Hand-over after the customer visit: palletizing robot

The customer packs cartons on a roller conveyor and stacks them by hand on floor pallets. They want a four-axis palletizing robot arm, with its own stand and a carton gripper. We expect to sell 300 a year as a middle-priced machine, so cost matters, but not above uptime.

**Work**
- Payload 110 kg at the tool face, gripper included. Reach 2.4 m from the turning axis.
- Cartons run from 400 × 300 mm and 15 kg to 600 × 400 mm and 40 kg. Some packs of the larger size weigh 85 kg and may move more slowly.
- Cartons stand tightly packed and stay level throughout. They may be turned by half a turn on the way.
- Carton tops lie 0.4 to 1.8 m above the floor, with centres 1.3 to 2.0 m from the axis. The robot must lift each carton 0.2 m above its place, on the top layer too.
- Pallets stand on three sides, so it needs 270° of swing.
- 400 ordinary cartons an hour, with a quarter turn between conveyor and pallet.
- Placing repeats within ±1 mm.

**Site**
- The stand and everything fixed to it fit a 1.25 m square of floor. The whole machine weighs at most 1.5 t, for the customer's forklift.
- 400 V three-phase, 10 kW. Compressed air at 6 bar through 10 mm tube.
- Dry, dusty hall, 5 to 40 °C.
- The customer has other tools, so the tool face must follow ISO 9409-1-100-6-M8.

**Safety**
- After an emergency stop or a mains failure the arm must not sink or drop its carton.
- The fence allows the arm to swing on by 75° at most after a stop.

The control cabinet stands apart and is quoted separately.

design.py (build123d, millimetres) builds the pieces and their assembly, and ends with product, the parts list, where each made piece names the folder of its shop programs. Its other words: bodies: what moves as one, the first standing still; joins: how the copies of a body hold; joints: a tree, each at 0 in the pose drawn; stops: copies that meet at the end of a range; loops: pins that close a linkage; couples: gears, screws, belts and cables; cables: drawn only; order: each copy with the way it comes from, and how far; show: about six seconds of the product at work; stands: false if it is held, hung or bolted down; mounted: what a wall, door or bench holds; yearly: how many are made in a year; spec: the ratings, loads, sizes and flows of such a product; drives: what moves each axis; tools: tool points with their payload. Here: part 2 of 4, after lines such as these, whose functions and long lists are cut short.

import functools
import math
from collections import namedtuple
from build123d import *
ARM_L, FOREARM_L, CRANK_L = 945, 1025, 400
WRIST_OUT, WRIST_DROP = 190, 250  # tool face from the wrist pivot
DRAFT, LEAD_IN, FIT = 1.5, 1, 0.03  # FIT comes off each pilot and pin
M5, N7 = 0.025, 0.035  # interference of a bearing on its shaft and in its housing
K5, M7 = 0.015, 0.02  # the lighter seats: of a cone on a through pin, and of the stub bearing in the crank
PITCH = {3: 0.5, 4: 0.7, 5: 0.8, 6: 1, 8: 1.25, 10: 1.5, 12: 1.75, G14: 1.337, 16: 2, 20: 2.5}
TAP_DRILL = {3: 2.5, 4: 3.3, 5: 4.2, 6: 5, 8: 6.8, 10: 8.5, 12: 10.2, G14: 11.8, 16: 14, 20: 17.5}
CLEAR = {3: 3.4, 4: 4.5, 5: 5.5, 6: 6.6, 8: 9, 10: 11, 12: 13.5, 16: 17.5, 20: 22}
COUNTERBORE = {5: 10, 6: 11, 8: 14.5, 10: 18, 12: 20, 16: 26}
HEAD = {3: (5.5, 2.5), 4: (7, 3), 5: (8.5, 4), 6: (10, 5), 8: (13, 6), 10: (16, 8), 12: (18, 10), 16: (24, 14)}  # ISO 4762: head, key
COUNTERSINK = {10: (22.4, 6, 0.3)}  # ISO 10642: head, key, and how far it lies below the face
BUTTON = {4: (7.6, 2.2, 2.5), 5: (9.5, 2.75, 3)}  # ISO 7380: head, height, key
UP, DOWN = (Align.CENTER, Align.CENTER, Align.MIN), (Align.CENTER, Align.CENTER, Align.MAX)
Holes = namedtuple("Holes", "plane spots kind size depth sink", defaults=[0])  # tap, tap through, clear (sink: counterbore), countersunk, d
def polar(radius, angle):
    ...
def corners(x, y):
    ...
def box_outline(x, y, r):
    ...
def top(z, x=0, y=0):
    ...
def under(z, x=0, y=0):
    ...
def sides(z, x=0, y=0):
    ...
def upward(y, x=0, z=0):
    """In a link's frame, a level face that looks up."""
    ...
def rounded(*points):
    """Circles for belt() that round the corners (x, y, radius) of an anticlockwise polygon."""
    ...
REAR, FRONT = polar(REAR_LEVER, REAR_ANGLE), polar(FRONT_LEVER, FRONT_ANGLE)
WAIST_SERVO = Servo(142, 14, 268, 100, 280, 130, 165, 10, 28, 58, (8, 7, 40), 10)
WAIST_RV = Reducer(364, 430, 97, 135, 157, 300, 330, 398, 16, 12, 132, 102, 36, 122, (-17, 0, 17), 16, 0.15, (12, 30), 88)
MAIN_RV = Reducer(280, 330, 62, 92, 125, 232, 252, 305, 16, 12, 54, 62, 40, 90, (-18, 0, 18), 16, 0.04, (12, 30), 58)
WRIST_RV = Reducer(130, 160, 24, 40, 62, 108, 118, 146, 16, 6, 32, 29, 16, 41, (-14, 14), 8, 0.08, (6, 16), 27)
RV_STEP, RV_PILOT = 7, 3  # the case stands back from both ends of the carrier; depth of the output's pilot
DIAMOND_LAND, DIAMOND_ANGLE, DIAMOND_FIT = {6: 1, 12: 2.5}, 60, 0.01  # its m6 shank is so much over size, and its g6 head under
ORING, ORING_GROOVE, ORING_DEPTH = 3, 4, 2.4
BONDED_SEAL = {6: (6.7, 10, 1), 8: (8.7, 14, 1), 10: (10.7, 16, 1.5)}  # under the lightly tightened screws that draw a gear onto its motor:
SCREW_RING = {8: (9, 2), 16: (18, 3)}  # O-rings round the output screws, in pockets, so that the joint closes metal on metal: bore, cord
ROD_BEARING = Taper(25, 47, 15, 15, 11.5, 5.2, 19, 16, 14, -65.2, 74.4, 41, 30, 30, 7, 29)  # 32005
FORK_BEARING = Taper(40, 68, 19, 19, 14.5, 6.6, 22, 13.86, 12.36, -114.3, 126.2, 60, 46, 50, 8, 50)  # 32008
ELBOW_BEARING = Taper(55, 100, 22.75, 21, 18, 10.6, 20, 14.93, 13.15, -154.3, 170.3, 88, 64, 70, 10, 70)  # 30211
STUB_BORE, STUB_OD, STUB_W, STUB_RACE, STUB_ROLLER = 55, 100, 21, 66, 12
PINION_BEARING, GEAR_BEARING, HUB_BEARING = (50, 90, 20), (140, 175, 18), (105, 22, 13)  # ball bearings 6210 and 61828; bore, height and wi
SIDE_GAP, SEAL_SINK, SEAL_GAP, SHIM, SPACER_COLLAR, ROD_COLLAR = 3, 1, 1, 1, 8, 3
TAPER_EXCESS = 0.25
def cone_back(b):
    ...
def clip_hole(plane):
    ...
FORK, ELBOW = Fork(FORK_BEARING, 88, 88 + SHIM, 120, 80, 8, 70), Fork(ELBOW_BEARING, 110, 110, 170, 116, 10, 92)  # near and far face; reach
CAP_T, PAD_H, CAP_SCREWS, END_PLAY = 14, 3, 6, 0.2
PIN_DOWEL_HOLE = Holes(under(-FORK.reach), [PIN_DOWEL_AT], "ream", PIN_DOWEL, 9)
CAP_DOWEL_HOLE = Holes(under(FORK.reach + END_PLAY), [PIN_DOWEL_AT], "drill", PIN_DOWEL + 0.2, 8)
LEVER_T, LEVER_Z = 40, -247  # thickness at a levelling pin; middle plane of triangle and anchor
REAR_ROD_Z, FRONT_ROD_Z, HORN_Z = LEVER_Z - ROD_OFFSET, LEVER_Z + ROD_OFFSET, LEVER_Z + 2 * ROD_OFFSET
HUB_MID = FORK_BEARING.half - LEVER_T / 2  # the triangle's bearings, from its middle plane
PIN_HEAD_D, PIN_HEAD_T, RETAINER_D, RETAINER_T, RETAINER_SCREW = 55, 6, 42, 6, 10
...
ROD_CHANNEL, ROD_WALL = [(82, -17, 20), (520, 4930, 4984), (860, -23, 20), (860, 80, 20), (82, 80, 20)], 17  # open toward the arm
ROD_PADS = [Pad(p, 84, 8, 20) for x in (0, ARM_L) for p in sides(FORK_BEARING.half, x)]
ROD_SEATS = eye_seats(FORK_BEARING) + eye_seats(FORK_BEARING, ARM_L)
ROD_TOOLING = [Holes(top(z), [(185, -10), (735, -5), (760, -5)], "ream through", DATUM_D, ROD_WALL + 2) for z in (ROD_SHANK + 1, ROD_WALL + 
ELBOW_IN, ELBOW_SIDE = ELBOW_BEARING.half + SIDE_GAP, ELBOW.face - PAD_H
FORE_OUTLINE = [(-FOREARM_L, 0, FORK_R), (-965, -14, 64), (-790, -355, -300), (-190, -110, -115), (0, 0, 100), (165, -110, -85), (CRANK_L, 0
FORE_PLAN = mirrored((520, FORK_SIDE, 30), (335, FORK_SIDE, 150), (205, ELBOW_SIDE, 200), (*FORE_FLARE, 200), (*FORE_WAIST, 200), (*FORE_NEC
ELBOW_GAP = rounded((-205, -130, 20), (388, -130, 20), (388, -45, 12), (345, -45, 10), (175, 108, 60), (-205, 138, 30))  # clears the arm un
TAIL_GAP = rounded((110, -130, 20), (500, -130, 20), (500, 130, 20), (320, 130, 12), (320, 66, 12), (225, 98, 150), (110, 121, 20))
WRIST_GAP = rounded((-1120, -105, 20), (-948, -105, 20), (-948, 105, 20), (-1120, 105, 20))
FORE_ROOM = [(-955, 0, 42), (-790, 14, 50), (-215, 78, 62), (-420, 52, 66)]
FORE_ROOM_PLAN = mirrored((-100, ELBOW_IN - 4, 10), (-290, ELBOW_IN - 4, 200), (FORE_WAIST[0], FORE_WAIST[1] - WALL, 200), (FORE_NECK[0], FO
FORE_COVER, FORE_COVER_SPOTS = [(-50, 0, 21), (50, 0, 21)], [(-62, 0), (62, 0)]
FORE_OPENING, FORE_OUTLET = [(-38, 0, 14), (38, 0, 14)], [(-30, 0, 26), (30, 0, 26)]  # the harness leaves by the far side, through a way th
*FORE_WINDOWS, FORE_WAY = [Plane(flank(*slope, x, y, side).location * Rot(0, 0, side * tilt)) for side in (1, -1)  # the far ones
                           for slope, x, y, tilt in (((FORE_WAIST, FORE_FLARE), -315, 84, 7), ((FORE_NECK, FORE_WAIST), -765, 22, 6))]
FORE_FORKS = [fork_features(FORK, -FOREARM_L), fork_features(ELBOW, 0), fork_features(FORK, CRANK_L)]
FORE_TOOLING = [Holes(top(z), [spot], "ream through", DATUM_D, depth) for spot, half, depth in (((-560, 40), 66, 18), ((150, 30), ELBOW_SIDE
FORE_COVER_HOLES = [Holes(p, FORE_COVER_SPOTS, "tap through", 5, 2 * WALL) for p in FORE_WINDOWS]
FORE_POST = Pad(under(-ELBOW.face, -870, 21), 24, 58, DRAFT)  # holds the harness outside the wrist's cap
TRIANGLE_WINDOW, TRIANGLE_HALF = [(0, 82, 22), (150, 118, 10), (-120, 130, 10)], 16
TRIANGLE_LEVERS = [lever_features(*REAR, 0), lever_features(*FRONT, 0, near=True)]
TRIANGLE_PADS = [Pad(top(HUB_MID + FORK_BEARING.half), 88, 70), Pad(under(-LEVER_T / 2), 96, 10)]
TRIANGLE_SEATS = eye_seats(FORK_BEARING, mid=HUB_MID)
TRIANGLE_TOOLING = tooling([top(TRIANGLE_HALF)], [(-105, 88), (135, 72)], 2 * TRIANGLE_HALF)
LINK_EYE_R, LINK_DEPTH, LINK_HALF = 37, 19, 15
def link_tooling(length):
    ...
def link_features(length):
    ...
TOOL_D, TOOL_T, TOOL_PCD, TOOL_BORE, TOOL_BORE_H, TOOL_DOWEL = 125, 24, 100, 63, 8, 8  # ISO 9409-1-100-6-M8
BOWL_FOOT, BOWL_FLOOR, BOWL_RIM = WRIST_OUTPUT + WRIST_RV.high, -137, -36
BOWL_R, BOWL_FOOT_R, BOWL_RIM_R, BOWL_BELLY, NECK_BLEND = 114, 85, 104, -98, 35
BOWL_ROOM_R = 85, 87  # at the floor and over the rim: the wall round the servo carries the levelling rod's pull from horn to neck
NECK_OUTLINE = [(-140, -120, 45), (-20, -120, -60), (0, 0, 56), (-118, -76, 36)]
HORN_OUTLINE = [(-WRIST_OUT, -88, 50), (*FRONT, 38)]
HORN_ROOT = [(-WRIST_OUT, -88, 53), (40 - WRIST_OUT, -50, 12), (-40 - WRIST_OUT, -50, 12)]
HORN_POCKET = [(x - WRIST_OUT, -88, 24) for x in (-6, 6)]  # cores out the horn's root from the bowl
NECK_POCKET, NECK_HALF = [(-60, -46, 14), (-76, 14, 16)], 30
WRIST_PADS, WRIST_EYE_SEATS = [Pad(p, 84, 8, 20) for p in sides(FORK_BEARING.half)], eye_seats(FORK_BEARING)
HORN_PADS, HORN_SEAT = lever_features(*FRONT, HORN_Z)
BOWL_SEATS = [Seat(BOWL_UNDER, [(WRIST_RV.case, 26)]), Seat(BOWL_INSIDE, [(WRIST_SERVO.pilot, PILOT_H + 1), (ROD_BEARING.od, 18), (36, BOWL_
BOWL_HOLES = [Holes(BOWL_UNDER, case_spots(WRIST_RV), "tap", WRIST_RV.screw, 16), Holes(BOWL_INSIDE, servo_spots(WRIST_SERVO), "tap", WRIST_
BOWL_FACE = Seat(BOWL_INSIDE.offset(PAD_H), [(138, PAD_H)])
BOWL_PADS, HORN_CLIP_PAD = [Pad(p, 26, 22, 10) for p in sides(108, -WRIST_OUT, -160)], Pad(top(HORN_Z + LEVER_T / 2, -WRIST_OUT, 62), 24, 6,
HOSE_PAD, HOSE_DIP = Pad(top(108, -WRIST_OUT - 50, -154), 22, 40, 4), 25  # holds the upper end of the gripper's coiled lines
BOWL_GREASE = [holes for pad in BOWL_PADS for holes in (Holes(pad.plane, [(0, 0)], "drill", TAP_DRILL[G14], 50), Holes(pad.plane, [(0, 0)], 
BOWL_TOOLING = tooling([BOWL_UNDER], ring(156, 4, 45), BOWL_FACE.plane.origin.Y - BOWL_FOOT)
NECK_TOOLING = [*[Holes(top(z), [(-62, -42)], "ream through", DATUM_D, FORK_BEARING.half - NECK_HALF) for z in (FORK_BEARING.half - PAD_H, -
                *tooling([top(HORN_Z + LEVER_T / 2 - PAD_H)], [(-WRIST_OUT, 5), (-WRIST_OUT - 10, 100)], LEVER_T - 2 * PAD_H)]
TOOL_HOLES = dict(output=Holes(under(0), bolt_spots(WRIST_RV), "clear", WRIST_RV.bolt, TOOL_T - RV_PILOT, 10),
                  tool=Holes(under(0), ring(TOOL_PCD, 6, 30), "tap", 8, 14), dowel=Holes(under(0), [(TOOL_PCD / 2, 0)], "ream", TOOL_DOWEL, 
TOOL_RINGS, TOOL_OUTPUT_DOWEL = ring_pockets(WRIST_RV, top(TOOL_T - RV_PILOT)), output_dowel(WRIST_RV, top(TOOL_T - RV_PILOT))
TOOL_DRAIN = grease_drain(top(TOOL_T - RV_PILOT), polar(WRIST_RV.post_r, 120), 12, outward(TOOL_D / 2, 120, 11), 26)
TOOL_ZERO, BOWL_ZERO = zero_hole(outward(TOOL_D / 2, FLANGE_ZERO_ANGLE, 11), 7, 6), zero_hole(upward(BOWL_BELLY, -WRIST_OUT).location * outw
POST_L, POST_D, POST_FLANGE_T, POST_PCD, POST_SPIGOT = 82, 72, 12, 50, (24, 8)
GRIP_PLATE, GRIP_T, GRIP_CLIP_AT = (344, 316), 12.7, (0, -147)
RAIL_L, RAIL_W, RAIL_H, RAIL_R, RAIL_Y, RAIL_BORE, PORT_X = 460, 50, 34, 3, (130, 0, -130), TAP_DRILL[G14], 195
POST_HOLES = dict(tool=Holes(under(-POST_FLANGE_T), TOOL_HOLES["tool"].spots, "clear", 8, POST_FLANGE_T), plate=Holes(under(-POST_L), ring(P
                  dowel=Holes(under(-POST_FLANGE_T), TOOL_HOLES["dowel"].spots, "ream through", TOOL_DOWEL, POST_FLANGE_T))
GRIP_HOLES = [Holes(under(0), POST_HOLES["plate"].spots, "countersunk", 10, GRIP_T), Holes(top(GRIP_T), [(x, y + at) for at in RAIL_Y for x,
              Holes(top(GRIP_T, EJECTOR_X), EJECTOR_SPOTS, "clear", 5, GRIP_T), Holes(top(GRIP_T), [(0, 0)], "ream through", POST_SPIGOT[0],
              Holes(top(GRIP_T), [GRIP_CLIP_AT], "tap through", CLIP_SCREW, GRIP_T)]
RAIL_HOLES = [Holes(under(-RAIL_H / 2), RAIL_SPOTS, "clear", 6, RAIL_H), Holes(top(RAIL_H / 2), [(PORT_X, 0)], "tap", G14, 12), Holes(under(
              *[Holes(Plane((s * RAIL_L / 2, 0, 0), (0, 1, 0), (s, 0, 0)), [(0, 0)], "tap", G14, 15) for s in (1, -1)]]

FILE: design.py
# ================================================================ features
def belt(circles, inset=0):
    """The face inside a taut line laid anticlockwise round circles (x, y, radius); a negative radius is a hollow."""
    circles = [(x, y, r - inset) for x, y, r in circles]
    spans = []
    for (x0, y0, r0), (x1, y1, r1) in zip(circles, circles[1:] + circles[:1]):
        a = math.degrees(math.atan2(y1 - y0, x1 - x0) - math.acos((r0 - r1) / math.hypot(x1 - x0, y1 - y0)))
        spans.append((Vector(x0, y0) + polar(r0, a), Vector(x1, y1) + polar(r1, a)))
    return Face(Wire([edge for (a, b), (c, _) in zip(spans, spans[1:] + spans[:1]) for edge in (Edge.make_line(a, b), Edge.make_tangent_arc(b, (b - a).normalized(), c))]))


def wall(outline, start, end, edge=0, inset=0):
    """A cast wall that narrows by its draft from z = start to z = end, where its edge is rounded."""
    with BuildPart() as body:
        extrude(belt(outline, inset), amount=abs(end - start), taper=DRAFT)
        if edge:
            fillet(body.edges().group_by(Axis.Z)[-1], edge)
        if end < start:
            mirror(about=Plane.XY, mode=Mode.REPLACE)
    return Pos(0, 0, start) * body.part


def slab(outline, half, edge=0, plan=None, inset=0):
    """A cast body drafted both ways from its parting at z = 0, trimmed to its plan (x, z), with rounded edges."""
    with BuildPart() as body:
        extrude(belt(outline), amount=half, taper=DRAFT)
        mirror(about=Plane.XY)
        if plan:
            extrude(Plane.XZ * belt(plan, inset), amount=ARM_L, both=True, mode=Mode.INTERSECT)
        if edge:
            rim = [f for f in body.faces() if abs(f.normal_at().Z) < 0.05]
            fillet([e for f in rim for e in f.edges() if abs((e @ 0.5).Z) > 1 and abs((e % 0.5).Z) < 0.9], edge)
    return body.part


def section(outside, inside=(), edge=LEAD_IN):
    """Half the section of a turned piece: steps (diameter, from z, to z) outside and inside, both rising, with its outer corners chamfered."""
    run = [(d / 2, z) for d, *ends in outside for z in ends] + [(d / 2, z) for d, *ends in reversed(inside or [(0, outside[0][1], outside[-1][2])]) for z in reversed(ends)]
    points = []
    for k, here in enumerate(Vector(p) for p in run):
        come, go = here - Vector(run[k - 1]), Vector(run[(k + 1) % len(run)]) - here
        size = min(edge, come.length / 3, go.length / 3)
        points += [here - come.normalized() * size, here + go.normalized() * size] if size > 0.1 and here.X and come.cross(go).Z > 0 else [here]
    return Plane.XZ * Face(Wire.make_polygon(points))


def half(*points):
    return Plane.XZ * Face(Wire.make_polygon(points))


def face_groove(d):
    """Half the section of the groove for an O-ring of that middle diameter, in the face z = 0."""
    return section([(d + ORING_GROOVE, 0, ORING_DEPTH)], [(d - ORING_GROOVE, 0, ORING_DEPTH)], 0)


def raise_pads(pads, stock=0):
    for pad in pads:
        slope = math.tan(math.radians(pad.flare))
        with Locations(pad.plane.offset(stock)):
            Cone(pad.d / 2 + pad.height * slope, pad.d / 2 - stock * slope, pad.height + stock, align=DOWN)


def bore(*seats):
    for seat in seats:
        mouth, floors = seat.steps[0][0] / 2, [0] + [depth for _, depth in seat.steps]
        steps = [(d / 2, -z) for k, (d, _) in enumerate(seat.steps) for z in floors[k:k + 2]]
        profile = half((0, 0), (mouth + LEAD_IN, 0), (mouth, -LEAD_IN), *steps[1:], (0, -floors[-1]))
        revolve(seat.plane * profile, Axis(seat.plane.origin, seat.plane.z_dir), mode=Mode.SUBTRACT)


def ream_drill(d):
    return round(d, 1) - (0.2 if d <= 13 else 0.5)


def hole_steps(holes):
    """Diameters and depths of a hole; a blind thread is drilled three pitches deeper."""
    if holes.kind == "tap":
        return [(holes.size, holes.depth), (TAP_DRILL[holes.size], holes.depth + 3 * PITCH[holes.size])]
    if holes.kind == "ream":
        return [(holes.size, holes.depth), (ream_drill(holes.size), holes.depth + 1)]
    if holes.kind in ("clear", "countersunk"):
        return [(CLEAR[holes.size], holes.depth + 0.5)] + ([(COUNTERBORE[holes.size], holes.sink)] if holes.sink else [])
    return [(holes.size, holes.depth + 0.5 * holes.kind.endswith("through"))]


def drill(*sets):
    for holes in sets:
        for d, depth in hole_steps(holes):
            with Locations(*places(holes, holes.sink)):
                Cylinder(d / 2, depth, align=DOWN, mode=Mode.SUBTRACT)
        if holes.kind == "countersunk":
            r = countersink(holes.size) / 2
            with Locations(*places(holes)):
                Cone(1, r, r - 1, align=DOWN, mode=Mode.SUBTRACT)


def countersink(m):
    head, _, deep = COUNTERSINK[m]
    return head + 2 * deep


def places(holes, lift=0):
    """Where each screw of a set of holes bears."""
    return [holes.plane.location * Pos(*spot, lift - holes.sink) for spot in holes.spots]


def gear_outline(teeth):
    """Involute teeth of 20 degrees, with a tooth on +x."""
    pitch_r, pressure = MODULE * teeth / 2, math.radians(20)
    base, tip, root = pitch_r * math.cos(pressure), pitch_r + MODULE, pitch_r - 1.25 * MODULE
    involute = lambda r: math.tan(a := math.acos(min(base / r, 1))) - a
    width = lambda r: math.degrees((math.pi * MODULE / 2 - BACKLASH) / (2 * pitch_r) + involute(pitch_r) - involute(r))
    edges = []
    for k in range(teeth):
        at, radii = 360 * k / teeth, (root, pitch_r, tip)
        rise, fall = [polar(r, at - width(r)) for r in radii], [polar(r, at + width(r)) for r in reversed(radii)]
        edges += [Edge.make_three_point_arc(*rise), Edge.make_line(rise[-1], fall[0]), Edge.make_three_point_arc(*fall), Edge.make_line(fall[-1], polar(root, at + 360 / teeth - width(root)))]
    return Face(Wire(edges))


# ================================================================ table
def tube(length, start, end):
    """Square tube along x, mitred about z; the length is that of its middle line."""
    with BuildPart() as piece:
        with BuildSketch(Plane.YZ):
            RectangleRounded(TUBE, TUBE, TUBE_R)
            RectangleRounded(TUBE - 2 * TUBE_WALL, TUBE - 2 * TUBE_WALL, TUBE_R - TUBE_WALL, mode=Mode.SUBTRACT)
        extrude(amount=length / 2 + TUBE, both=True)
        for way, mitre in ((-1, start), (1, end)):
            split(bisect_by=Plane((way * length / 2, 0, 0), z_dir=(*polar(way, -mitre), 0)), keep=Keep.BOTTOM)
        with Locations((0, 0, -TUBE / 2)):
            Cylinder(VENT / 2, 2 * TUBE_WALL + 1, mode=Mode.SUBTRACT)
    return piece.part


def make_table_rail():
    return tube(TABLE - TUBE, -45, 45)


def make_table_sill():
    return tube(SILL_L - TUBE, -45, 45)


def make_table_beam():
    return tube(BEAM_L, 0, 0)


def make_table_leg():
    return tube(LEG_L, SPLAY, SPLAY)


def make_table_top():
    with BuildPart() as plate:
        extrude(belt(box_outline(TABLE / 2, TABLE / 2, TUBE_R)), amount=TOP_T)
        with BuildSketch(top(TOP_T)):
            RectangleRounded(SKIM_SIZE[0], *SKIM_SIZE)
            RectangleRounded(SKIM_ISLAND[0], *SKIM_ISLAND, mode=Mode.SUBTRACT)
        extrude(amount=-SKIM, mode=Mode.SUBTRACT)
        drill(*TOP_HOLES, *TOP_TOOLING)
    return plate.part


def make_table_foot():
    with BuildPart() as foot:
        with BuildSketch():
            RectangleRounded(FOOT, FOOT, TUBE_R)
            with Locations((-ANCHOR_AT, -ANCHOR_AT)):
                Circle(ANCHOR_D / 2, mode=Mode.SUBTRACT)
        extrude(amount=FOOT_T)
    return foot.part


# ================================================================ base
def base_outline(reach, width, drum, r, rear=None):
    """A drum with four square arms."""
    outline = []
    for k in range(4):
        out = (rear if rear and k == 0 else reach) - r
        crotch = math.sqrt((drum + r + 1) ** 2 - (width + r) ** 2)
        arm = [(crotch, -width - r, -r), (out, r - width, r), (out, width - r, r), (crotch, width + r, -r), (0, 0, drum)]
        outline += [(*tuple(Vector(x, y).rotate(Axis.Z, 90 * k))[:2], radius) for x, y, radius in arm]
    return outline


BASE_INSIDE = base_outline(BASE_ARM - BASE_WALL, BASE_ARM_W - BASE_WALL, BASE_DRUM - BASE_WALL, 16, BASE_REAR - 28)


@functools.cache
def base_room():
    return wall(BASE_INSIDE, -PAD_H, BASE_ROOF + PAD_H, ROOM_R)


@functools.cache
def base_casting(stock=0):
    with BuildPart() as base:
        add(wall(box_outline(BASE_FOOT / 2, BASE_FOOT / 2, 30), 0, BASE_FOOT_T, 5))
        add(wall(base_outline(BASE_ARM, BASE_ARM_W, BASE_DRUM, 16), 0, BASE_H - PAD_H, 6))
        fillet(base.faces().filter_by(Plane.XY).sort_by(Axis.Z)[1].inner_wires()[0].edges(), 5)
        for angle in (45, 135, 225, 315):  # a rib to each corner
            with Locations(Rot(0, 0, angle)):
                add(corner_rib())
        if stock:
            extrude(base.faces().sort_by(Axis.Z)[0], amount=stock, taper=-DRAFT)
        add(base_room(), mode=Mode.SUBTRACT)
        add(wall(BASE_STOP_PAD, BASE_H - 12, BASE_H + stock))
        raise_pads([BASE_SEAT, BASE_ROOF_PAD, BASE_CLIP_PAD], stock)
    return base.part


@functools.cache
def corner_rib():
    with BuildPart() as rib:
        add(wall([(BASE_DRUM - 20, 0, RIB_T / 2 + 4), (RIB_TOE, 0, RIB_T / 2 + 4)], BASE_FOOT_T - 5, BASE_H - 12))
        split(bisect_by=Plane((RIB_TOE, 0, BASE_FOOT_T + 8), z_dir=(BASE_H - BASE_FOOT_T - 20, 0, RIB_TOE - RIB_TOP)), keep=Keep.BOTTOM)
    return rib.part


def make_base():
    with BuildPart() as base:
        add(base_casting())
        with Locations((BASE_REAR, 0, BASE_FLAT_Z)):  # flat for the connector box
            Box(20, 2 * BASE_ARM_W + 10, BASE_H, align=(Align.MIN, Align.CENTER, Align.MIN), mode=Mode.SUBTRACT)
        with BuildSketch(BASE_BACK):
            RectangleRounded(*BOX_WINDOW)
        extrude(amount=-40, mode=Mode.SUBTRACT)
        with Locations(*places(BASE_HOLES["bolts"])):
            Cylinder(SPOTFACE_D / 2, 2, align=UP, mode=Mode.SUBTRACT)
        for grow, depth, taper in ((0, DOWEL_DEPTH, 0), (2 * LEAD_IN, LEAD_IN, 45)):
            with BuildSketch(BASE_DOWEL_SLOT):
                SlotOverall(DOWEL_SLOT + grow, DOWEL_HOLE + grow, rotation=90)
            extrude(amount=-depth, taper=taper, mode=Mode.SUBTRACT)
        bore(*BASE_SEATS, BASE_DOWEL_SEAT)
        drill(*BASE_HOLES.values(), BASE_RINGS, *BASE_DRAIN, *BASE_TOOLING)
    return base.part


def make_stop_block():
    """Two dowels take the blow, and its wide foot keeps it from tipping."""
    with BuildPart() as block:
        Box(*BLOCK, align=UP)
        chamfer(block.edges().group_by(Axis.Z)[-1], LEAD_IN)
        Box(BLOCK[0], *BLOCK_FOOT, align=UP)
        drill(BLOCK_HOLES, BLOCK_DOWEL_HOLES, *BUFFER_HOLES)
    return block.part


def make_stop_pin():
    """Its socket in the turntable takes the blow; the screw only keeps it from dropping."""
    with BuildPart() as pin:
        revolve(section([(STOP_D - FIT, -STOP_SOCKET, STOP_L)]))
        drill(STOP_PIN_HOLE)
    return pin.part


def make_cable_tube():
    with BuildPart() as piece:
        revolve(section([(TUBE_FLANGE, -TUBE_FLANGE_T, 0), (TUBE_PILOT - 2 * FIT, 0, BASE_H - BASE_ROOF), (TUBE_OD, BASE_H - BASE_ROOF, TUBE_L)], [(TUBE_ID, -TUBE_FLANGE_T, TUBE_L)], 1.5))
        revolve(section([(TUBE_FLANGE, TUBE_GROOVE_Z, TUBE_GROOVE_Z + ORING_GROOVE)], [(TUBE_PILOT - 2 * ORING_DEPTH, TUBE_GROOVE_Z, TUBE_GROOVE_Z + ORING_GROOVE)], 0), mode=Mode.SUBTRACT)
        drill(TUBE_HOLES)
    return piece.part


def box_inside():
    x, y, lug = BOX_W / 2 - BOX_WALL, BOX_H / 2 - BOX_WALL, 13
    return rounded(*[(sx * a, sy * b, 6) for sx, sy in corners(1, 1) for a, b in ((x, y - lug), (x - lug, y - lug), (x - lug, y))[::sx * sy]])


def box_room():
    return wall(box_inside(), BOX_L + PAD_H, BOX_FLOOR)


@functools.cache
def box_casting(stock=0):
    """A cup whose floor lies against the base, with a lug in each corner of its mouth."""
    with BuildPart() as box:
        add(wall(box_outline(BOX_W / 2, BOX_H / 2, BOX_R), BOX_L, -stock))
        if stock:
            extrude(box.faces().sort_by(Axis.Z)[-1], amount=stock, taper=-DRAFT)
        add(box_room(), mode=Mode.SUBTRACT)
    return box.part


def make_connector_box():
    with BuildPart() as box:
        add(box_casting())
        with BuildSketch():
            RectangleRounded(*BOX_WINDOW)
        extrude(amount=BOX_FLOOR, mode=Mode.SUBTRACT)
        drill(*BOX_HOLES, RATING_HOLES)
    return box.part


def make_rating_plate():
    with BuildPart() as plate:
        with BuildSketch():
            RectangleRounded(*RATING_PLATE)
            with Locations(*RATING_SPOTS):
                Circle(CLEAR[RATING_HOLES.size] / 2, mode=Mode.SUBTRACT)
        extrude(amount=RATING_T)
    return plate.part


def make_connector_plate():
    with BuildPart() as plate:
        with BuildSketch():
            RectangleRounded(BOX_W, BOX_H, BOX_R)
            with Locations(*[(x, 0) for x in HAN_X]):
                RectangleRounded(*HAN_CUT, 3, mode=Mode.SUBTRACT)
            with Locations(BOARD_AT):
                RectangleRounded(*LID_WINDOW, mode=Mode.SUBTRACT)
            with Locations(*PLATE_SPOTS):
                Circle(CLEAR[6] / 2, mode=Mode.SUBTRACT)
            with Locations(EARTH_AT):
                Circle(CLEAR[EARTH_SCREW] / 2, mode=Mode.SUBTRACT)
            with Locations(AIR_AT):
                Circle(AIR_THREAD / 2 + 0.25, mode=Mode.SUBTRACT)
        extrude(amount=PLATE_T)
        drill(*PLATE_HOLES)
    return plate.part


def make_battery_lid():
    with BuildPart() as lid:
        with BuildSketch():
            RectangleRounded(*LID)
            with Locations(*LID_SPOTS):
                Circle(CLEAR[4] / 2, mode=Mode.SUBTRACT)
        extrude(amount=PLATE_T)
        drill(LID_HOLES)
    return lid.part


def make_battery_board():
    with BuildPart() as board:
        with BuildSketch():
            Rectangle(*BOARD)
            with Locations(*BOARD_SPOTS):
                Circle(1.6, mode=Mode.SUBTRACT)
            with Locations(*[(s * CELL_PEG[0], CELL_Y + s * CELL_PEG[1]) for s in (1, -1)]):
                Circle(CELL_PEG_D / 2, mode=Mode.SUBTRACT)
        extrude(amount=BOARD_T)
    return board.part


# ================================================================ turntable
@functools.cache
def gear_room():
    """The grease room of the centre gear, with the pinion's pocket beside it."""
    with BuildPart() as room:
        with Locations(upward(GEAR_ROOM_FLOOR)):
            Cylinder(GEAR_ROOM, DECK_ROOF - GEAR_ROOM_FLOOR, align=UP)
        fillet(room.edges().filter_by(GeomType.CIRCLE), ROOM_R)
        with Locations(upward(PINION_LOW - 12, PINION_X, -PINION_Y)):
            Cylinder(PINION_BEARING[1] / 2 + 3, DECK_ROOF - PINION_LOW + 11, align=UP)
            Cylinder(PINION_BEARING[1] / 2 - 5, MOTOR_PAD_H - PINION_LOW + 20, align=UP)
        with Locations(upward(GEAR_BOSS_Y)):  # the rim of the centre gear's bearing seat, and that seat and the seal's, cast smaller
            Cylinder(GEAR_BEARING[1] / 2 + 14, DECK_ROOF - GEAR_BOSS_Y, align=UP, mode=Mode.SUBTRACT)
            for d, depth in DECK_SEATS["gear"].steps:
                Cylinder(d / 2 - 4, depth + (PAD_H if d == TUBE_PILOT else -PAD_H), align=UP)
        with Locations(upward(-2 * PAD_H)):
            Cylinder(WAIST_RV.case / 2 - 4, GEAR_ROOM_FLOOR + 10, align=UP)
    return room.part

@functools.cache
def turntable_casting(stock=0):
    drum = (0, 0, DECK_R - 4)
    with BuildPart() as table:
        with Locations(upward(PAD_H)):
            Cylinder(DECK_R, DECK_H - PAD_H, align=UP)
        fillet(table.edges().group_by(Axis.Y)[-1], ROOM_R)
        loft([upward(0) * belt([NOSE_FOOT, (0, 0, DECK_R - 26)]), upward(DECK_H - 14) * belt([NOSE_HEAD, drum])], ruled=True)
        add(slab(SHELF, LEG_OUT - 2, 5))
        loft([upward(y) * belt(outline) for y, outline in zip((NOSE_FLOOR, DECK_H + 10), NOSE_POCKET)], ruled=True, mode=Mode.SUBTRACT)
        for ends in NOSE_WELLS:
            add(upward(0) * wall([(*end, WELL_R) for end in ends], NOSE_FLOOR + 10, WELL_FLOOR, WELL_EDGE), mode=Mode.SUBTRACT)
        with Locations(upward(0, -STOP_R)):
            Cone(SOCKET_CORE[0] / 2, SOCKET_CORE[1] / 2, SOCKET_CORE[2], align=UP, mode=Mode.SUBTRACT)
        add(wall(NEAR_LEG, LEG_IN, LEG_OUT, 6))
        add(wall(FAR_LEG, -LEG_IN, -LEG_OUT, 6))
        for side in (1, -1):  # a ring for each reducer
            with Locations(top(0, *SHOULDER) if side > 0 else under(0, *SHOULDER)):
                add(cheek_ring())
        for side, eye in ((1, NEAR_EYE), (-1, FAR_EYE)):
            with Locations((top if side > 0 else under)(side * (LEG_IN - 1), *eye)):
                Cone(CABLE_EYE_R, CABLE_EYE_R + 2, LEG_OUT - LEG_IN + 2, align=UP, mode=Mode.SUBTRACT)
        for side, angle in ZERO_LUGS:
            add(Pos(*SHOULDER) * Rot(0, 0, angle) * wall([(BOSS_R - 16, 0, ZERO_LUG_R + 6), (ZERO_R, 0, ZERO_LUG_R)], side * BOSS_IN, side * (BOSS_IN + ZERO_LUG_T)))
        for side in (1, -1):
            for outline, start, end in ((STOP_RIB, DOG_LOW - 2, BOSS_IN + 5), (STOP_WEB, BOSS_IN, LEG_IN + 2)):
                extrude(Pos(*SHOULDER, side * start) * belt(outline), amount=end - start, dir=(0, 0, side))
        raise_pads([DECK_LAND, *LEG_PADS], stock)
        raise_pads([DECK_PAD, GREASE_PAD, *DECK_POSTS, *LIFT_PADS])
        extrude(upward(30, PINION_X, -PINION_Y) * belt(box_outline(MOTOR_PAD / 2, MOTOR_PAD / 2, 14)), amount=MOTOR_PAD_H - 30 + stock)
        extrude(upward(LUG[2]) * Rot(0, 0, LUG_ANGLE) * belt([(DECK_R - 20, 0, LUG[1]), (LUG[0] - LUG[1], 0, LUG[1])]), amount=LUG[3] - LUG[2])
        add(gear_room(), mode=Mode.SUBTRACT)
        for d, start in ((MAIN_RV.case, BOSS_IN - 1), (MAIN_RV.flange + 2, OUTPUT_Z + MAIN_RV.low + PAD_H)):  # the reducers' seats are cast smaller
            with Locations(*sides(start, *SHOULDER)):
                Cone(d / 2 - 5, d / 2 - 2.5, BOSS_OUT + 1 - start, align=UP, mode=Mode.SUBTRACT)
    return table.part


@functools.cache
def cheek_ring():
    with BuildPart() as boss:
        with Locations((0, 0, BOSS_IN)):
            Cone(BOSS_R + 1, BOSS_R - 2, BOSS_OUT - BOSS_IN, align=UP)
        fillet(boss.edges().filter_by(GeomType.CIRCLE), 6)
    return boss.part


def make_turntable():
    with BuildPart() as table:
        add(turntable_casting())
        bore(*CHEEK_SEATS, *DECK_SEATS.values())
        drill(*CHEEK_HOLES, *LEG_HOLES, *RIB_HOLES, *DECK_HOLES.values(), *GREASE_HOLES, *LIFT_HOLES, *ZERO_HOLES, *[clip_hole(post.plane) for post in DECK_POSTS], *DECK_TOOLING, *LEG_TOOLING)
    return table.part


@functools.cache
def anchor_casting(stock=0):
    with BuildPart() as anchor:
        add(wall(ANCHOR_OUTLINE, ANCHOR_Z - PAD_H, ANCHOR_Z - ANCHOR_T, 5))
        raise_pads([*ANCHOR_PADS, ANCHOR_PIN_PADS[0], ANCHOR_PIN_PADS[1]._replace(height=LEVER_T - ANCHOR_T + 2, flare=15)], stock)
    return anchor.part


def make_levelling_anchor():
    with BuildPart() as anchor:
        add(anchor_casting())
        bore(ANCHOR_SEAT, *ANCHOR_DOWEL_SEATS)
        drill(ANCHOR_HOLES, *ANCHOR_TOOLING)
    return anchor.part


def centre_gear_blank(stock=0):
    (dish, deep), (shoulder, step) = GEAR_DISH, GEAR_SHOULDER
    neck, end = GEAR_W + step, GEAR_W + step + GEAR_BEARING[2] - 2
    with BuildPart() as blank:
        revolve(section([(MODULE * (GEAR_TEETH + 2), 0, GEAR_W), (shoulder, GEAR_W, neck), (GEAR_BEARING[0] + M5 + 2 * stock, neck, end)],
                        [(dish, 0, deep), (GEAR_HUB - 2 * stock, deep, GEAR_SEAT), (GEAR_BORE, GEAR_SEAT, GEAR_W), (GEAR_NECK_BORE, GEAR_W, end)]))
    return blank.part


def make_centre_gear():
    with BuildPart() as gear:
        add(centre_gear_blank())
        extrude(gear_outline(GEAR_TEETH), amount=2 * GEAR_W, mode=Mode.INTERSECT)
        drill(GEAR_HOLES)
    return gear.part


def keyway(m):
    """Width of the keyway for a servo's key, and its reach from the axis (DIN 6885)."""
    return m.key[0], m.shaft / 2 + 0.4 * m.key[1] + 0.4


PINION_SEAT = (PINION_W + PINION_SHOULDER[1], PINION_W + PINION_SHOULDER[1] + PINION_BEARING[2])


def pinion_blank(stock=0):
    (pocket, deep), (low, high) = PINION_POCKET, PINION_SEAT
    with BuildPart() as blank:
        revolve(section([(MODULE * (PINION_TEETH + 2), 0, PINION_W), (PINION_SHOULDER[0], PINION_W, low), (PINION_BEARING[0] + M5 + 2 * stock, low, high), (FORK_BEARING.land - FIT + 2 * stock, high, PINION_L)],
                        [(pocket, 0, deep), (WAIST_SERVO.shaft - 2 * stock, deep, PINION_L)]))
    return blank.part


def make_waist_pinion():
    width, reach = keyway(WAIST_SERVO)
    with BuildPart() as pinion:
        add(pinion_blank())
        extrude(gear_outline(PINION_TEETH), amount=PINION_L, mode=Mode.INTERSECT)
        Box(reach, width, PINION_L, align=(Align.MIN, Align.CENTER, Align.MIN), mode=Mode.SUBTRACT)
    return pinion.part


PLUG_GROOVE = ((PINION_PLUG_T - ORING_GROOVE) / 2, (PINION_PLUG_T + ORING_GROOVE) / 2)


def make_pinion_plug():
    """Draws the pinion onto the motor's shaft, and shuts bore and keyway against the grease"""
    d = PINION_POCKET[0]
    with BuildPart() as plug:
        revolve(section([(d - 2 * FIT, 0, PINION_PLUG_T)], [(CLEAR[WAIST_SERVO.tapped], 0, PINION_PLUG_T)], 0.5))
        revolve(section([(d, *PLUG_GROOVE)], [(d - 2 * ORING_DEPTH, *PLUG_GROOVE)], 0), mode=Mode.SUBTRACT)
    return plug.part


def make_waist_motor_plate():
    with BuildPart() as plate:
        extrude(belt(box_outline(MOTOR_PLATE[0] / 2, MOTOR_PLATE[1] / 2, MOTOR_PLATE_R)), amount=MOTOR_PLATE_T)
        Cylinder((PLATE_SPIGOT[0] - FIT) / 2, PLATE_SPIGOT[1], align=DOWN)
        chamfer(plate.edges().group_by(Axis.Z)[0], LEAD_IN)
        revolve(face_groove(MOTOR_PLATE_RING), mode=Mode.SUBTRACT)
        bore(MOTOR_PLATE_SEAT, MOTOR_PLATE_SEAL)
        drill(MOTOR_PLATE_HOLES, MOTOR_PLATE_WEEP)
    return plate.part


# ================================================================ shoulder
def adapter_inside():
    tops = [MAIN_RV.high] + [z for _, z in ADAPTER_BORES]
    return [(d, *tops[k:k + 2]) for k, (d, _) in enumerate(ADAPTER_BORES)]


def make_motor_adapter():
    with BuildPart() as adapter:
        revolve(section(ADAPTER_OUTSIDE, adapter_inside()))
        with Locations(Pos(0, 0, ADAPTER_TOP) * Rot(0, 0, WEEP_ANGLE)):
            Box(MAIN_RV.flange / 2, *WEEP_GROOVE, align=(Align.MIN, Align.CENTER, Align.MAX), mode=Mode.SUBTRACT)
        drill(*ADAPTER_HOLES.values())
    return adapter.part


def make_motor_cover():
    with BuildPart() as cover:
        for grow, mode in ((COVER_T, Mode.ADD), (0, Mode.SUBTRACT)):
            with BuildPart(mode=mode) as cup:
                Cylinder(COVER_ID / 2 + grow, COVER_L + grow, align=UP)
                fillet(cup.edges().group_by(Axis.Z)[-1], COVER_R + grow)
        with Locations(*COVER_SCREWS):
            Cylinder(CLEAR[4] / 2, 4 * COVER_T, mode=Mode.SUBTRACT)
    return cover.part


def make_crank_stub():
    with BuildPart() as stub:
        revolve(section([(STUB_BORE + M5, STUB_Z - STUB_W, STUB_Z), (STUB_SHOULDER, STUB_Z, STUB_Z + 2), (ELBOW_BEARING.land, STUB_Z + 2, STUB_FACE - STUB_T),
                         (STUB_FLANGE, STUB_FACE - STUB_T, STUB_FACE), (STUB_PILOT - FIT, STUB_FACE, STUB_FACE + 10)]))
        drill(STUB_HOLES)
    return stub.part


# ================================================================ links
def window_core(plane, outline):
    """The core that makes a window in a link's side, from well inside the wall to well outside it."""
    centre, out = plane.origin, math.copysign(1, plane.z_dir.Z)
    flat = [(*tuple(plane.from_local_coords((x, y)))[:2], r + 0.5) for x, y, r in outline]
    return wall(flat, centre.Z - 30 * out, centre.Z + 40 * out)


@functools.cache
def arm_core():
    with BuildPart() as core:
        add(slab(ARM_ROOM, OUTPUT_Z, ROOM_R, ARM_PLAN, WALL))
        add(slab(ARM_ROOM_END, ARM_SIDE - WALL - 1, ROOM_R))
        for pad, depth in ((ARM_PAD, ARM_PAD_T), (ARM_STUB_PAD, 26)):  # the walls are thicker under the screws
            with Locations(pad.plane.offset(-depth)):
                Cone(pad.d * 0.42, pad.d * 0.42 + 10, depth, align=UP, mode=Mode.SUBTRACT)
        for k in range(0, len(ARM_HOLES.spots), 3):
            add(wall([(*spot, ARM_BOSS[0]) for spot in ARM_HOLES.spots[k:k + 3]], OUTPUT_Z, OUTPUT_Z - ARM_BOSS[1]), mode=Mode.SUBTRACT)
        add(wall([(*polar(r, DRAIN_ANGLE), 17) for r in (DRAIN_R, ARM_FOOT_R)], OUTPUT_Z, 64), mode=Mode.SUBTRACT)  # and round the drain, under the dogs and behind the back
        for stop in ARM_DOGS:
            add(wall(dog_outline(*stop), OUTPUT_Z, OUTPUT_Z - ARM_PAD_T - 4), mode=Mode.SUBTRACT)
        for rib in BACK_RIBS:
            add(slab(rib, OUTPUT_Z), mode=Mode.SUBTRACT)
        with Locations(under(STUB_FACE + 30)):
            Cone(STUB_PILOT / 2 - 3, STUB_PILOT / 2 - 6, 80, align=UP)
        add(window_core(ARM_WINDOW, [(x, y, r - ARM_LAP) for x, y, r in ARM_COVER]))
        add(slab(ARM_INLET, WAY_HALF, ROOM_R))
        add(slab(ARM_OUTLET, WAY_HALF, ROOM_R))
    return core.part


def dog_outline(angle, sense, heel):
    """Its face points at the axis, and its back slopes to a heel in the link."""
    shape = [(DOG_ROOT - 30, 0, 6), (DOG_REACH, 0, 3), (DOG_REACH, DOG_TIP, 14), (*heel, 6)]
    return rounded(*[(*tuple(Vector(x, -sense * y).rotate(Axis.Z, angle))[:2], r) for x, y, r in shape[::-sense]])


def dog(stop, root, low):
    """It rises from a link's hub at z = root, passes over the other link at z = low, and stands round the reducer's case."""
    clear, face = MAIN_RV.case / 2 + 3, OUTPUT_Z - PAD_H
    with BuildPart() as horn:
        add(wall(dog_outline(*stop), root, DOG_TOP, inset=(root - DOG_LOW) * math.tan(math.radians(DRAFT))))
        revolve(half((DOG_ROOT, root), (clear - 8, root), (clear + 30, low), (ARM_L, low), (ARM_L, DOG_TOP), (clear + 1, DOG_TOP), (clear, face), (DOG_ROOT, face)), mode=Mode.INTERSECT)
    return horn.part


@functools.cache
def arm_skin(stock=0):
    with BuildPart() as skin:
        add(slab(ARM_OUTLINE, OUTPUT_Z + 5, EDGE_R, ARM_PLAN))
        for bump in ARM_BUMPS:
            add(slab(bump, 20, 5))
        for stop in ARM_DOGS:
            add(dog(stop, DOG_LOW - 36, DOG_LOW))
        raise_pads([ARM_PAD, ARM_STUB_PAD, *ARM_EYE_PADS], stock)
        raise_pads([ARM_ZERO_PAD])
    return skin.part


def make_lower_arm():
    with BuildPart() as arm:
        add(arm_skin())
        add(arm_core(), mode=Mode.SUBTRACT)
        bore(ARM_SEAT, ARM_STUB_SEAT, *ARM_EYE_SEATS)
        drill(ARM_HOLES, ARM_DOWEL, *ARM_DRAIN, ARM_STUB_HOLES, ARM_COVER_HOLES, ARM_CLIP_HOLES, ARM_ZERO)
    return arm.part


def window_cover(outline, spots):
    with BuildPart() as cover:
        extrude(belt(outline), amount=SHEET)
        with Locations(*spots):
            Cylinder(CLEAR[5] / 2, SHEET, align=UP, mode=Mode.SUBTRACT)
    return cover.part


def make_arm_cover():
    return window_cover(ARM_COVER, ARM_COVER_SPOTS)


def make_forearm_cover():
    return window_cover(FORE_COVER, FORE_COVER_SPOTS)


@functools.cache
def crank_casting(stock=0):
    with BuildPart() as crank:
        add(wall(CRANK_FAR, -FORK_IN, -FORK_SIDE, 6))
        add(wall(CRANK_NEAR, FORK_IN, FORK_SIDE, 6))
        add(slab(CRANK_BRIDGE, FORK_IN + 5))
        for stop in CRANK_DOGS:
            add(dog(stop, FORK_IN + 3, FORK_IN + 13).mirror(Plane.XY))
        raise_pads([CRANK_PAD._replace(d=244), *CRANK_FORK[0]], stock)
        inner, outer, deep = CRANK_RECESS
        revolve(half((inner, -FORK_IN), (inner + 4, -FORK_IN - deep), (outer - 4, -FORK_IN - deep), (outer, -FORK_IN)), mode=Mode.SUBTRACT)
    return crank.part


def make_crank():
    with BuildPart() as crank:
        add(crank_casting())
        bore(CRANK_SEAT, CRANK_STUB_SEAT, *CRANK_FORK[1])
        drill(CRANK_HOLES, CRANK_DOWEL, CRANK_ZERO, *CRANK_DRAIN, *CRANK_FORK[2], *CRANK_TOOLING)
    return crank.part


@functools.cache
def rod_core():
    return slab(ROD_CHANNEL, FORK_BEARING.half, 6, ROD_PLAN, ROD_WALL)


@functools.cache
def rod_casting(stock=0):
    with BuildPart() as rod:
        add(slab(ROD_OUTLINE, FORK_BEARING.half, 8, ROD_PLAN))
        for side in (1, -1):
            add(wall(ROD_GROOVE, side * (ROD_SHANK + 1), side * (ROD_SHANK - ROD_GROOVE_H), 6), mode=Mode.SUBTRACT)
        for x in (0, ARM_L):
            add(Pos(x, NOSE_Y / 2) * slab(box_outline(NOSE_PAD[0] / 2 + 5, NOSE_Y / 2, 5), NOSE_PAD[1] / 2 + 2))
        add(rod_core(), mode=Mode.SUBTRACT)
        raise_pads(ROD_PADS, stock)
    return rod.part


def make_drive_rod():
    with BuildPart() as rod:
        add(rod_casting())
        bore(*ROD_SEATS)
        drill(*ROD_TOOLING)
    return rod.part


@functools.cache
def forearm_core():
    with BuildPart() as core:
        add(slab(FORE_ROOM, ELBOW.face, ROOM_R, FORE_ROOM_PLAN))
        add(slab(ELBOW_GAP, ELBOW_IN, ROOM_R))
        add(slab(TAIL_GAP, FORK_IN, ROOM_R))
        add(slab(WRIST_GAP, FORK_IN, ROOM_R))
        for plane in FORE_WINDOWS:
            add(window_core(plane, FORE_OPENING))
        add(window_core(FORE_WAY, FORE_OUTLET))
    return core.part


@functools.cache
def forearm_skin(stock=0):
    with BuildPart() as skin:
        add(slab(FORE_OUTLINE, ELBOW.face + 5, 14, FORE_PLAN))
        raise_pads([pad for pads, _, _ in FORE_FORKS for pad in pads], stock)
        raise_pads([FORE_POST])
    return skin.part


def make_forearm():
    with BuildPart() as forearm:
        add(forearm_skin())
        add(forearm_core(), mode=Mode.SUBTRACT)
        for _, seats, holes in FORE_FORKS:
            bore(*seats)
            drill(*holes)
        drill(*FORE_COVER_HOLES, clip_hole(FORE_POST.plane), *FORE_TOOLING)
    return forearm.part


@functools.cache
def triangle_casting(stock=0):
    with BuildPart() as triangle:
        add(slab([(0, 0, 56), (*REAR, 38), (*FRONT, 38)], TRIANGLE_HALF, 5))
        for side in (1, -1):
            add(wall(TRIANGLE_WINDOW, side * (TRIANGLE_HALF + 1), 0), mode=Mode.SUBTRACT)
        raise_pads(TRIANGLE_PADS + [pad for pads, _ in TRIANGLE_LEVERS for pad in pads], stock)
    return triangle.part


def make_triangle():
    with BuildPart() as triangle:
        add(triangle_casting())
        bore(*TRIANGLE_SEATS, *[seat for _, seat in TRIANGLE_LEVERS])
        drill(*TRIANGLE_TOOLING)
    return triangle.part


@functools.cache
def link_casting(length, stock=0):
    neck = [(95, -LINK_DEPTH - 200, -200), (length - 95, -LINK_DEPTH - 200, -200)]
    with BuildPart() as link:
        add(slab([(0, 0, LINK_EYE_R - 3), *neck, (length, 0, LINK_EYE_R - 3), *[(x, -y, r) for x, y, r in reversed(neck)]], LINK_HALF, 7))
        raise_pads(link_features(length)[0], stock)
    return link.part


def levelling_rod(length):
    with BuildPart() as rod:
        add(link_casting(length))
        bore(*link_features(length)[1])
        drill(*link_tooling(length))
    return rod.part


def make_rear_rod():
    return levelling_rod(ARM_L)


def make_front_rod():
    return levelling_rod(FOREARM_L)


def bowl(low, high):
    """The wrist's bowl, turned about the tool axis."""
    with BuildPart() as body:
        with BuildSketch():
            with BuildLine():
                ThreePointArc((BOWL_FOOT_R, BOWL_FOOT), (BOWL_R, BOWL_BELLY), (BOWL_RIM_R, BOWL_RIM))
                Polyline((BOWL_RIM_R, BOWL_RIM), (BOWL_RIM_R, BOWL_RIM + 30), (0, BOWL_RIM + 30), (0, BOWL_FOOT - 30), (BOWL_FOOT_R, BOWL_FOOT - 30), (BOWL_FOOT_R, BOWL_FOOT))
            make_face()
            with Locations((0, low)):
                Rectangle(2 * BOWL_R, high - low, align=(Align.MIN, Align.MIN), mode=Mode.INTERSECT)
        revolve(axis=Axis.Y)
    return Pos(-WRIST_OUT, 0, 0) * body.part


@functools.cache
def wrist_room():
    with BuildPart() as room:
        with Locations(BOWL_FACE.plane):
            Cone(*BOWL_ROOM_R, BOWL_RIM + 20 - BOWL_FACE.plane.origin.Y, align=UP)
        add(slab(NECK_POCKET, NECK_HALF, ROOM_R))
        add(wall(HORN_POCKET, 0, HORN_Z + LEVER_T / 2 - PAD_H, ROOM_R))
    return room.part

@functools.cache
def wrist_casting(stock=0):
    with BuildPart() as wrist:
        add(bowl(BOWL_FOOT - stock, BOWL_RIM))
        add(slab(NECK_OUTLINE, FORK_BEARING.half - PAD_H, 8))
        fillet([edge for edge in wrist.edges(Select.NEW) if edge.center().Y < BOWL_RIM - 0.01], NECK_BLEND)
        add(wall(HORN_OUTLINE, HORN_Z + LEVER_T / 2 - PAD_H, HORN_Z - LEVER_T / 2 + PAD_H, 6))
        add(wall(HORN_ROOT, -60, HORN_Z + LEVER_T / 2 - 2 * PAD_H))
        add(wrist_room(), mode=Mode.SUBTRACT)
        raise_pads([*WRIST_PADS, *HORN_PADS, *BOWL_PADS, HORN_CLIP_PAD, HOSE_PAD], stock)
    return wrist.part


def make_wrist_housing():
    with BuildPart() as wrist:
        add(wrist_casting())
        with Locations(BOWL_FACE.plane):
            Cylinder(BOWL_FACE.steps[0][0] / 2, PAD_H, align=DOWN, mode=Mode.SUBTRACT)
        bore(*WRIST_EYE_SEATS, HORN_SEAT, *BOWL_SEATS)
        drill(*BOWL_HOLES, *BOWL_GREASE, BOWL_ZERO, clip_hole(HORN_CLIP_PAD.plane), clip_hole(HOSE_PAD.plane), *BOWL_TOOLING, *NECK_TOOLING)
    return wrist.part


# ================================================================ pins and caps, each in the frame of its pivot
def pin_steps(f, shim=0):
    """Pressed in against the near cap, which backs the cones through their spacer, so that the rollers feel none of it. The one shim rides on the pin, behind the far cone, and is picked to pinch 0.05."""
    b = f.bearing
    return [(b.bore + K5, -cone_back(b) - shim, cone_back(b)), (b.bore - FIT, cone_back(b), f.reach)]


def make_fork_pin():
    with BuildPart() as pin:
        revolve(section([(FORK_BEARING.bore - FIT, -FORK.reach, -cone_back(FORK_BEARING)), *pin_steps(FORK)]))
        drill(PIN_DOWEL_HOLE)
    return pin.part


HUB_Z = LEVER_Z + HUB_MID
SHAFT_END = HUB_Z - cone_back(FORK_BEARING) + 2
SHAFT_HOLE = Holes(under(SHAFT_END), [(0, 0)], "tap", HUB_SCREW, 22)


def make_elbow_shaft():
    """Carries the lower arm's bearings, and beyond its collar those of the triangle."""
    b, shoulder, neck, land = FORK_BEARING, HUB_Z + cone_back(FORK_BEARING), HUB_Z + FORK_BEARING.half + 4, ELBOW_BEARING.land - FIT
    with BuildPart() as shaft:
        revolve(section([(b.bore + M5, SHAFT_END, shoulder), (b.land, shoulder, neck), (land, neck, -ELBOW.face - SHAFT_COLLAR_T),
                         (SHAFT_COLLAR_D, -ELBOW.face - SHAFT_COLLAR_T, -ELBOW.face), (land, -ELBOW.face, -cone_back(ELBOW_BEARING) - SHIM), *pin_steps(ELBOW, SHIM)]))
        drill(SHAFT_HOLE)
    return shaft.part


ELBOW_RING_HOLES = cap_holes(ELBOW, top(ELBOW.face + ELBOW_RING_T), ELBOW_RING_T)


def make_elbow_ring():
    """Clamps the elbow shaft's collar to the far cheek."""
    start, step, end = ELBOW.face + ELBOW_PINCH, ELBOW.face + SHAFT_COLLAR_T, ELBOW.face + ELBOW_RING_T
    with BuildPart() as piece:
        revolve(section([(ELBOW.cap, start, end)], [(SHAFT_COLLAR_D + 1, start, step), (ELBOW_BEARING.land + 1, step, end)], 0.5))
        drill(ELBOW_RING_HOLES)
    return piece.part


def pivot_cap(f):
    """Its sleeve centres the pin in the cheek, runs in the seal and clamps the cones."""
    b, nose = f.bearing, cone_back(f.bearing)
    with BuildPart() as cap:
        revolve(section([(b.land - FIT, nose, f.face), (f.cap, f.face, f.face + CAP_T)], [(b.bore, nose, f.reach + END_PLAY), (0, f.reach + END_PLAY, f.face + CAP_T)]))
        drill(cap_holes(f, top(f.face + CAP_T)))
    return cap.part


def make_fork_cap():
    with BuildPart() as cap:
        add(pivot_cap(FORK))
        drill(CAP_DOWEL_HOLE)
    return cap.part


def make_elbow_cap():
    return pivot_cap(ELBOW)


HUB_CAP_TOP = FORK_BEARING.half + 1 + HUB_CAP_T


def make_triangle_cap():
    b = FORK_BEARING
    with BuildPart() as cap:
        revolve(section([(b.land, cone_back(b), b.half + 1), (HUB_CAP_D, b.half + 1, HUB_CAP_TOP)], [(CLEAR[HUB_SCREW], cone_back(b), HUB_CAP_TOP)], 0.5))
    return cap.part


LEVER_FACE = -ROD_BEARING.half - SIDE_GAP
PIN_HOLE = Holes(under(LEVER_FACE - LEVER_T + 2), [(0, 0)], "tap", RETAINER_SCREW, 20)


def make_rod_pin():
    b = ROD_BEARING
    with BuildPart() as pin:
        revolve(section([(b.bore - FIT, PIN_HOLE.plane.origin.Z, -cone_back(b)), (b.bore + M5, -cone_back(b), cone_back(b)), (b.land, cone_back(b), b.half + 1), (PIN_HEAD_D, b.half + 1, b.half + 1 + PIN_HEAD_T)], edge=0.5))
        drill(PIN_HOLE)
    return pin.part


def make_rod_spacer():
    """Its foot spreads the pin's clamp over 1000 mm2 of the lever."""
    b, (foot, t), low = ROD_BEARING, SPACER_FOOT, LEVER_FACE - SPACER_SINK
    with BuildPart() as spacer:
        revolve(section([(foot, low, low + t), (b.land, low + t, -cone_back(b))], [(b.bore, low, -cone_back(b))], 0.3))
    return spacer.part


def cone_spacer(b, collar):
    """Stands between two cones that a screw clamps, and is ground to the length that its own pair measures in its eye; a collar centres it there until the pin is in"""
    reach = cone_back(b) - b.b
    outside = [(b.abutment, -reach, -collar / 2), (b.shoulder - 1, -collar / 2, collar / 2), (b.abutment, collar / 2, reach)]
    with BuildPart() as spacer:
        revolve(section(outside, [(b.bore + 0.2, -reach, reach)], 0.5))
    return spacer.part


def make_rod_cone_spacer():
    return cone_spacer(ROD_BEARING, ROD_COLLAR)


def make_fork_cone_spacer():
    return cone_spacer(FORK_BEARING, SPACER_COLLAR)


def make_elbow_cone_spacer():
    return cone_spacer(ELBOW_BEARING, SPACER_COLLAR)


def make_retainer():
    with BuildPart() as retainer:
        revolve(section([(RETAINER_D, 0, RETAINER_T)], [(CLEAR[RETAINER_SCREW], 0, RETAINER_T)], 0.5))
    return retainer.part


# ================================================================ tool flange and gripper
def make_tool_flange():
    with BuildPart() as flange:
        revolve(section([(TOOL_D, 0, TOOL_T)], [(TOOL_BORE, 0, TOOL_BORE_H), (0, TOOL_BORE_H, TOOL_T - RV_PILOT), (WRIST_RV.hub, TOOL_T - RV_PILOT, TOOL_T)], 0.5))
        drill(*TOOL_HOLES.values(), TOOL_RINGS, TOOL_OUTPUT_DOWEL, TOOL_ZERO, *TOOL_DRAIN)
    return flange.part


def make_gripper_post():
    with BuildPart() as post:
        revolve(section([(POST_SPIGOT[0] - FIT, -POST_L - POST_SPIGOT[1], -POST_L), (POST_D, -POST_L, -POST_FLANGE_T), (TOOL_D, -POST_FLANGE_T, 0), (TOOL_BORE - FIT, 0, TOOL_BORE_H - 2)]))
        drill(*POST_HOLES.values())
    return post.part


def make_gripper_plate():
    with BuildPart() as plate:
        extrude(belt(box_outline(GRIP_PLATE[0] / 2, GRIP_PLATE[1] / 2, 15)), amount=GRIP_T)
        drill(*GRIP_HOLES)
    return plate.part


def make_vacuum_rail():
    """An extrusion whose bore leads the vacuum to four cups."""
    with BuildPart() as rail:
        with BuildSketch(Plane.YZ):
            RectangleRounded(RAIL_W, RAIL_H, RAIL_R)
            Circle(RAIL_BORE / 2, mode=Mode.SUBTRACT)
        extrude(amount=RAIL_L / 2, both=True)
        drill(*RAIL_HOLES)
    return rail.part


# ================================================================ bought parts
def plain_ring(od, bore_d, low, high, edge=0):
    with BuildPart() as piece:
        revolve(section([(od, low, high)], [(bore_d, low, high)], edge))
    return piece.part


@functools.cache
def make_screw(m, length):
    """ISO 4762."""
    head, key = HEAD[m]
    with BuildPart() as screw:
        revolve(half((0, -length), (m / 2 - 0.5, -length), (m / 2, 0.5 - length), (m / 2, 0), (head / 2, 0), (head / 2, 0.9 * m), (head / 2 - 0.1 * m, m), (0, m)))
        with BuildSketch(top(m)):
            RegularPolygon(key / 2, 6, major_radius=False)
        extrude(amount=-0.55 * m, mode=Mode.SUBTRACT)
    return screw.part


@functools.cache
def make_button_screw(m, length):
    """ISO 7380."""
    head, high, key = BUTTON[m]
    with BuildPart() as screw:
        revolve(half((0, -length), (m / 2 - 0.5, -length), (m / 2, 0.5 - length), (m / 2, 0), (head / 2, 0), (head / 2, 0.15 * high), (0.38 * head, 0.7 * high), (0.22 * head, high), (0, high)))
        with BuildSketch(top(high)):
            RegularPolygon(key / 2, 6, major_radius=False)
        extrude(amount=-0.6 * high, mode=Mode.SUBTRACT)
    return screw.part


def make_countersunk_screw(m, length):
    """ISO 10642."""
    head, key, _ = COUNTERSINK[m]
    with BuildPart() as screw:
        revolve(half((0, -length), (m / 2 - 1, -length), (m / 2, 1 - length), (m / 2, (m - head) / 2), (head / 2, 0), (0, 0)))
        with BuildSketch():
            RegularPolygon(key / 2, 6, major_radius=False)
        extrude(amount=-0.44 * m, mode=Mode.SUBTRACT)
    return screw.part


def make_base_bolt():
    """ISO 4017 M20 x 80."""
    with BuildPart() as bolt:
        with BuildSketch():
            RegularPolygon(15, 6, major_radius=False)
        extrude(amount=12.5)
        Cylinder(10, 80, align=DOWN)
        chamfer(bolt.edges().group_by(Axis.Z)[0], 0.6)
    return bolt.part


def make_nut(m, flats, high):
    """ISO 4032."""
    with BuildPart() as nut:
        with BuildSketch():
            RegularPolygon(flats / 2, 6, major_radius=False)
            Circle(m / 2, mode=Mode.SUBTRACT)
        extrude(amount=high)
        with BuildPart(mode=Mode.INTERSECT):
            revolve(section([(1.16 * flats, 0, high)], edge=0.08 * flats))
    return nut.part


def make_bonded_seal(m):
    """As tightened."""
    bore_d, od, t = BONDED_SEAL[m]
    return plain_ring(od, bore_d, 0, t)


def make_toothed_washer():
    with BuildPart() as washer:
        with BuildSketch():
            Circle(TOOTHED_OD / 2)
            Circle(EARTH_SCREW / 2 + 0.2, mode=Mode.SUBTRACT)
            with PolarLocations(TOOTHED_OD / 2, 12):
                Rectangle(2, 0.6, mode=Mode.SUBTRACT)
        extrude(amount=TOOTHED_T)
    return washer.part


def make_earth_tag():
    with BuildPart() as tag:
        with BuildSketch():
            Circle(TAG_W / 2)
            Rectangle(TAG_L - 7, TAG_BARREL - 1, align=(Align.MIN, Align.CENTER))
            Circle(EARTH_SCREW / 2 + 0.2, mode=Mode.SUBTRACT)
        extrude(amount=TAG_T)
        with BuildSketch(Plane((TAG_L, 0, TAG_BARREL / 2), z_dir=(-1, 0, 0))):
            Circle(TAG_BARREL / 2)
            Circle(1.9, mode=Mode.SUBTRACT)
        extrude(amount=8)
    return tag.part


def make_dowel(d, length):
    with BuildPart() as dowel:
        revolve(section([(d, 0, length)]))
    return dowel.part


def make_diamond_pin(d, length):
    """Over an undercut, its head is relieved to two lands on the y axis."""
    land, slope = DIAMOND_LAND[d], math.tan(math.radians(DIAMOND_ANGLE / 2))
    tip = (math.sqrt(d ** 2 - land ** 2) + land / slope) / 2
    with BuildPart() as pin:
        revolve(section([(d + DIAMOND_FIT, 0, length / 2), (d - 1, length / 2, length / 2 + 1), (d - DIAMOND_FIT, length / 2 + 1, length)]))
        with BuildSketch(top(length)):
            Circle(d)
            Polygon((0, -tip), (tip * slope, 0), (0, tip), (-tip * slope, 0), mode=Mode.SUBTRACT)
        extrude(amount=-length / 2, mode=Mode.SUBTRACT)
    return pin.part


def make_oring(seat):
    """Lies in a groove round a pilot of that diameter."""
    with BuildPart() as oring:
        Torus(seat / 2 - ORING_DEPTH + ORING / 2, ORING / 2)
    return oring.part


def make_face_oring(d):
    """Lies in a face's groove of that middle diameter."""
    with BuildPart() as oring:
        Torus(d / 2, ORING / 2)
    return oring.part


def make_screw_ring(m):
    bore_d, cord = SCREW_RING[m]
    with BuildPart() as oring:
        Torus((bore_d + cord) / 2, cord / 2)
    return oring.part


def make_ball_bearing(bore_d, od, w):
    """Its rings stand a little proud of the cage between them."""
    third = (od - bore_d) / 3
    with BuildPart() as bearing:
        revolve(section([(od, 0, w)], [(bore_d, 0, w)]))
        for low in (0, w - 1):
            revolve(section([(od - third, low, low + 1)], [(bore_d + third, low, low + 1)], 0), mode=Mode.SUBTRACT)
    return bearing.part


def make_cup(b):
    """Outer ring of a taper roller bearing, its back on z = 0."""
    slope = math.tan(math.radians(b.angle))
    with BuildPart() as cup:
        revolve(half((0.04 - b.apex * slope, 0), (b.od / 2 - 1, 0), (b.od / 2, 1), (b.od / 2, b.cup), (0.04 + (b.cup - b.apex) * slope, b.cup)))
    return cup.part


def make_cone(b):
    """Inner ring with its rollers, its back at the bearing's fitted height."""
    taper, t = math.radians(b.angle - b.lean), b.t + TAPER_EXCESS
    slope, long, low, high = math.tan(math.radians(b.lean) - taper), 0.68 * b.b, t - 0.87 * b.b, t - 0.19 * b.b
    r_low, r_high = ((z - b.apex) * slope + 0.1 for z in (low, high))
    with BuildPart() as cone:
        revolve(half((b.bore / 2, t - b.b), (r_low + 0.12 * b.roller, t - b.b), (r_low + 0.12 * b.roller, low), (r_low, low), (r_high, high),
                     (r_high + 0.35 * b.roller, high), (r_high + 0.35 * b.roller, t), (b.bore / 2 + 0.8, t), (b.bore / 2, t - 0.8)))
        with Locations(*[Rot(0, 0, 360 * k / b.count) * Pos(0, 0, b.apex) * Rot(0, b.lean, 0) * Pos(0, 0, b.s) for k in range(b.count)]):
            Cone((b.s - long / 2) * math.tan(taper), (b.s + long / 2) * math.tan(taper), long)
    return cone.part
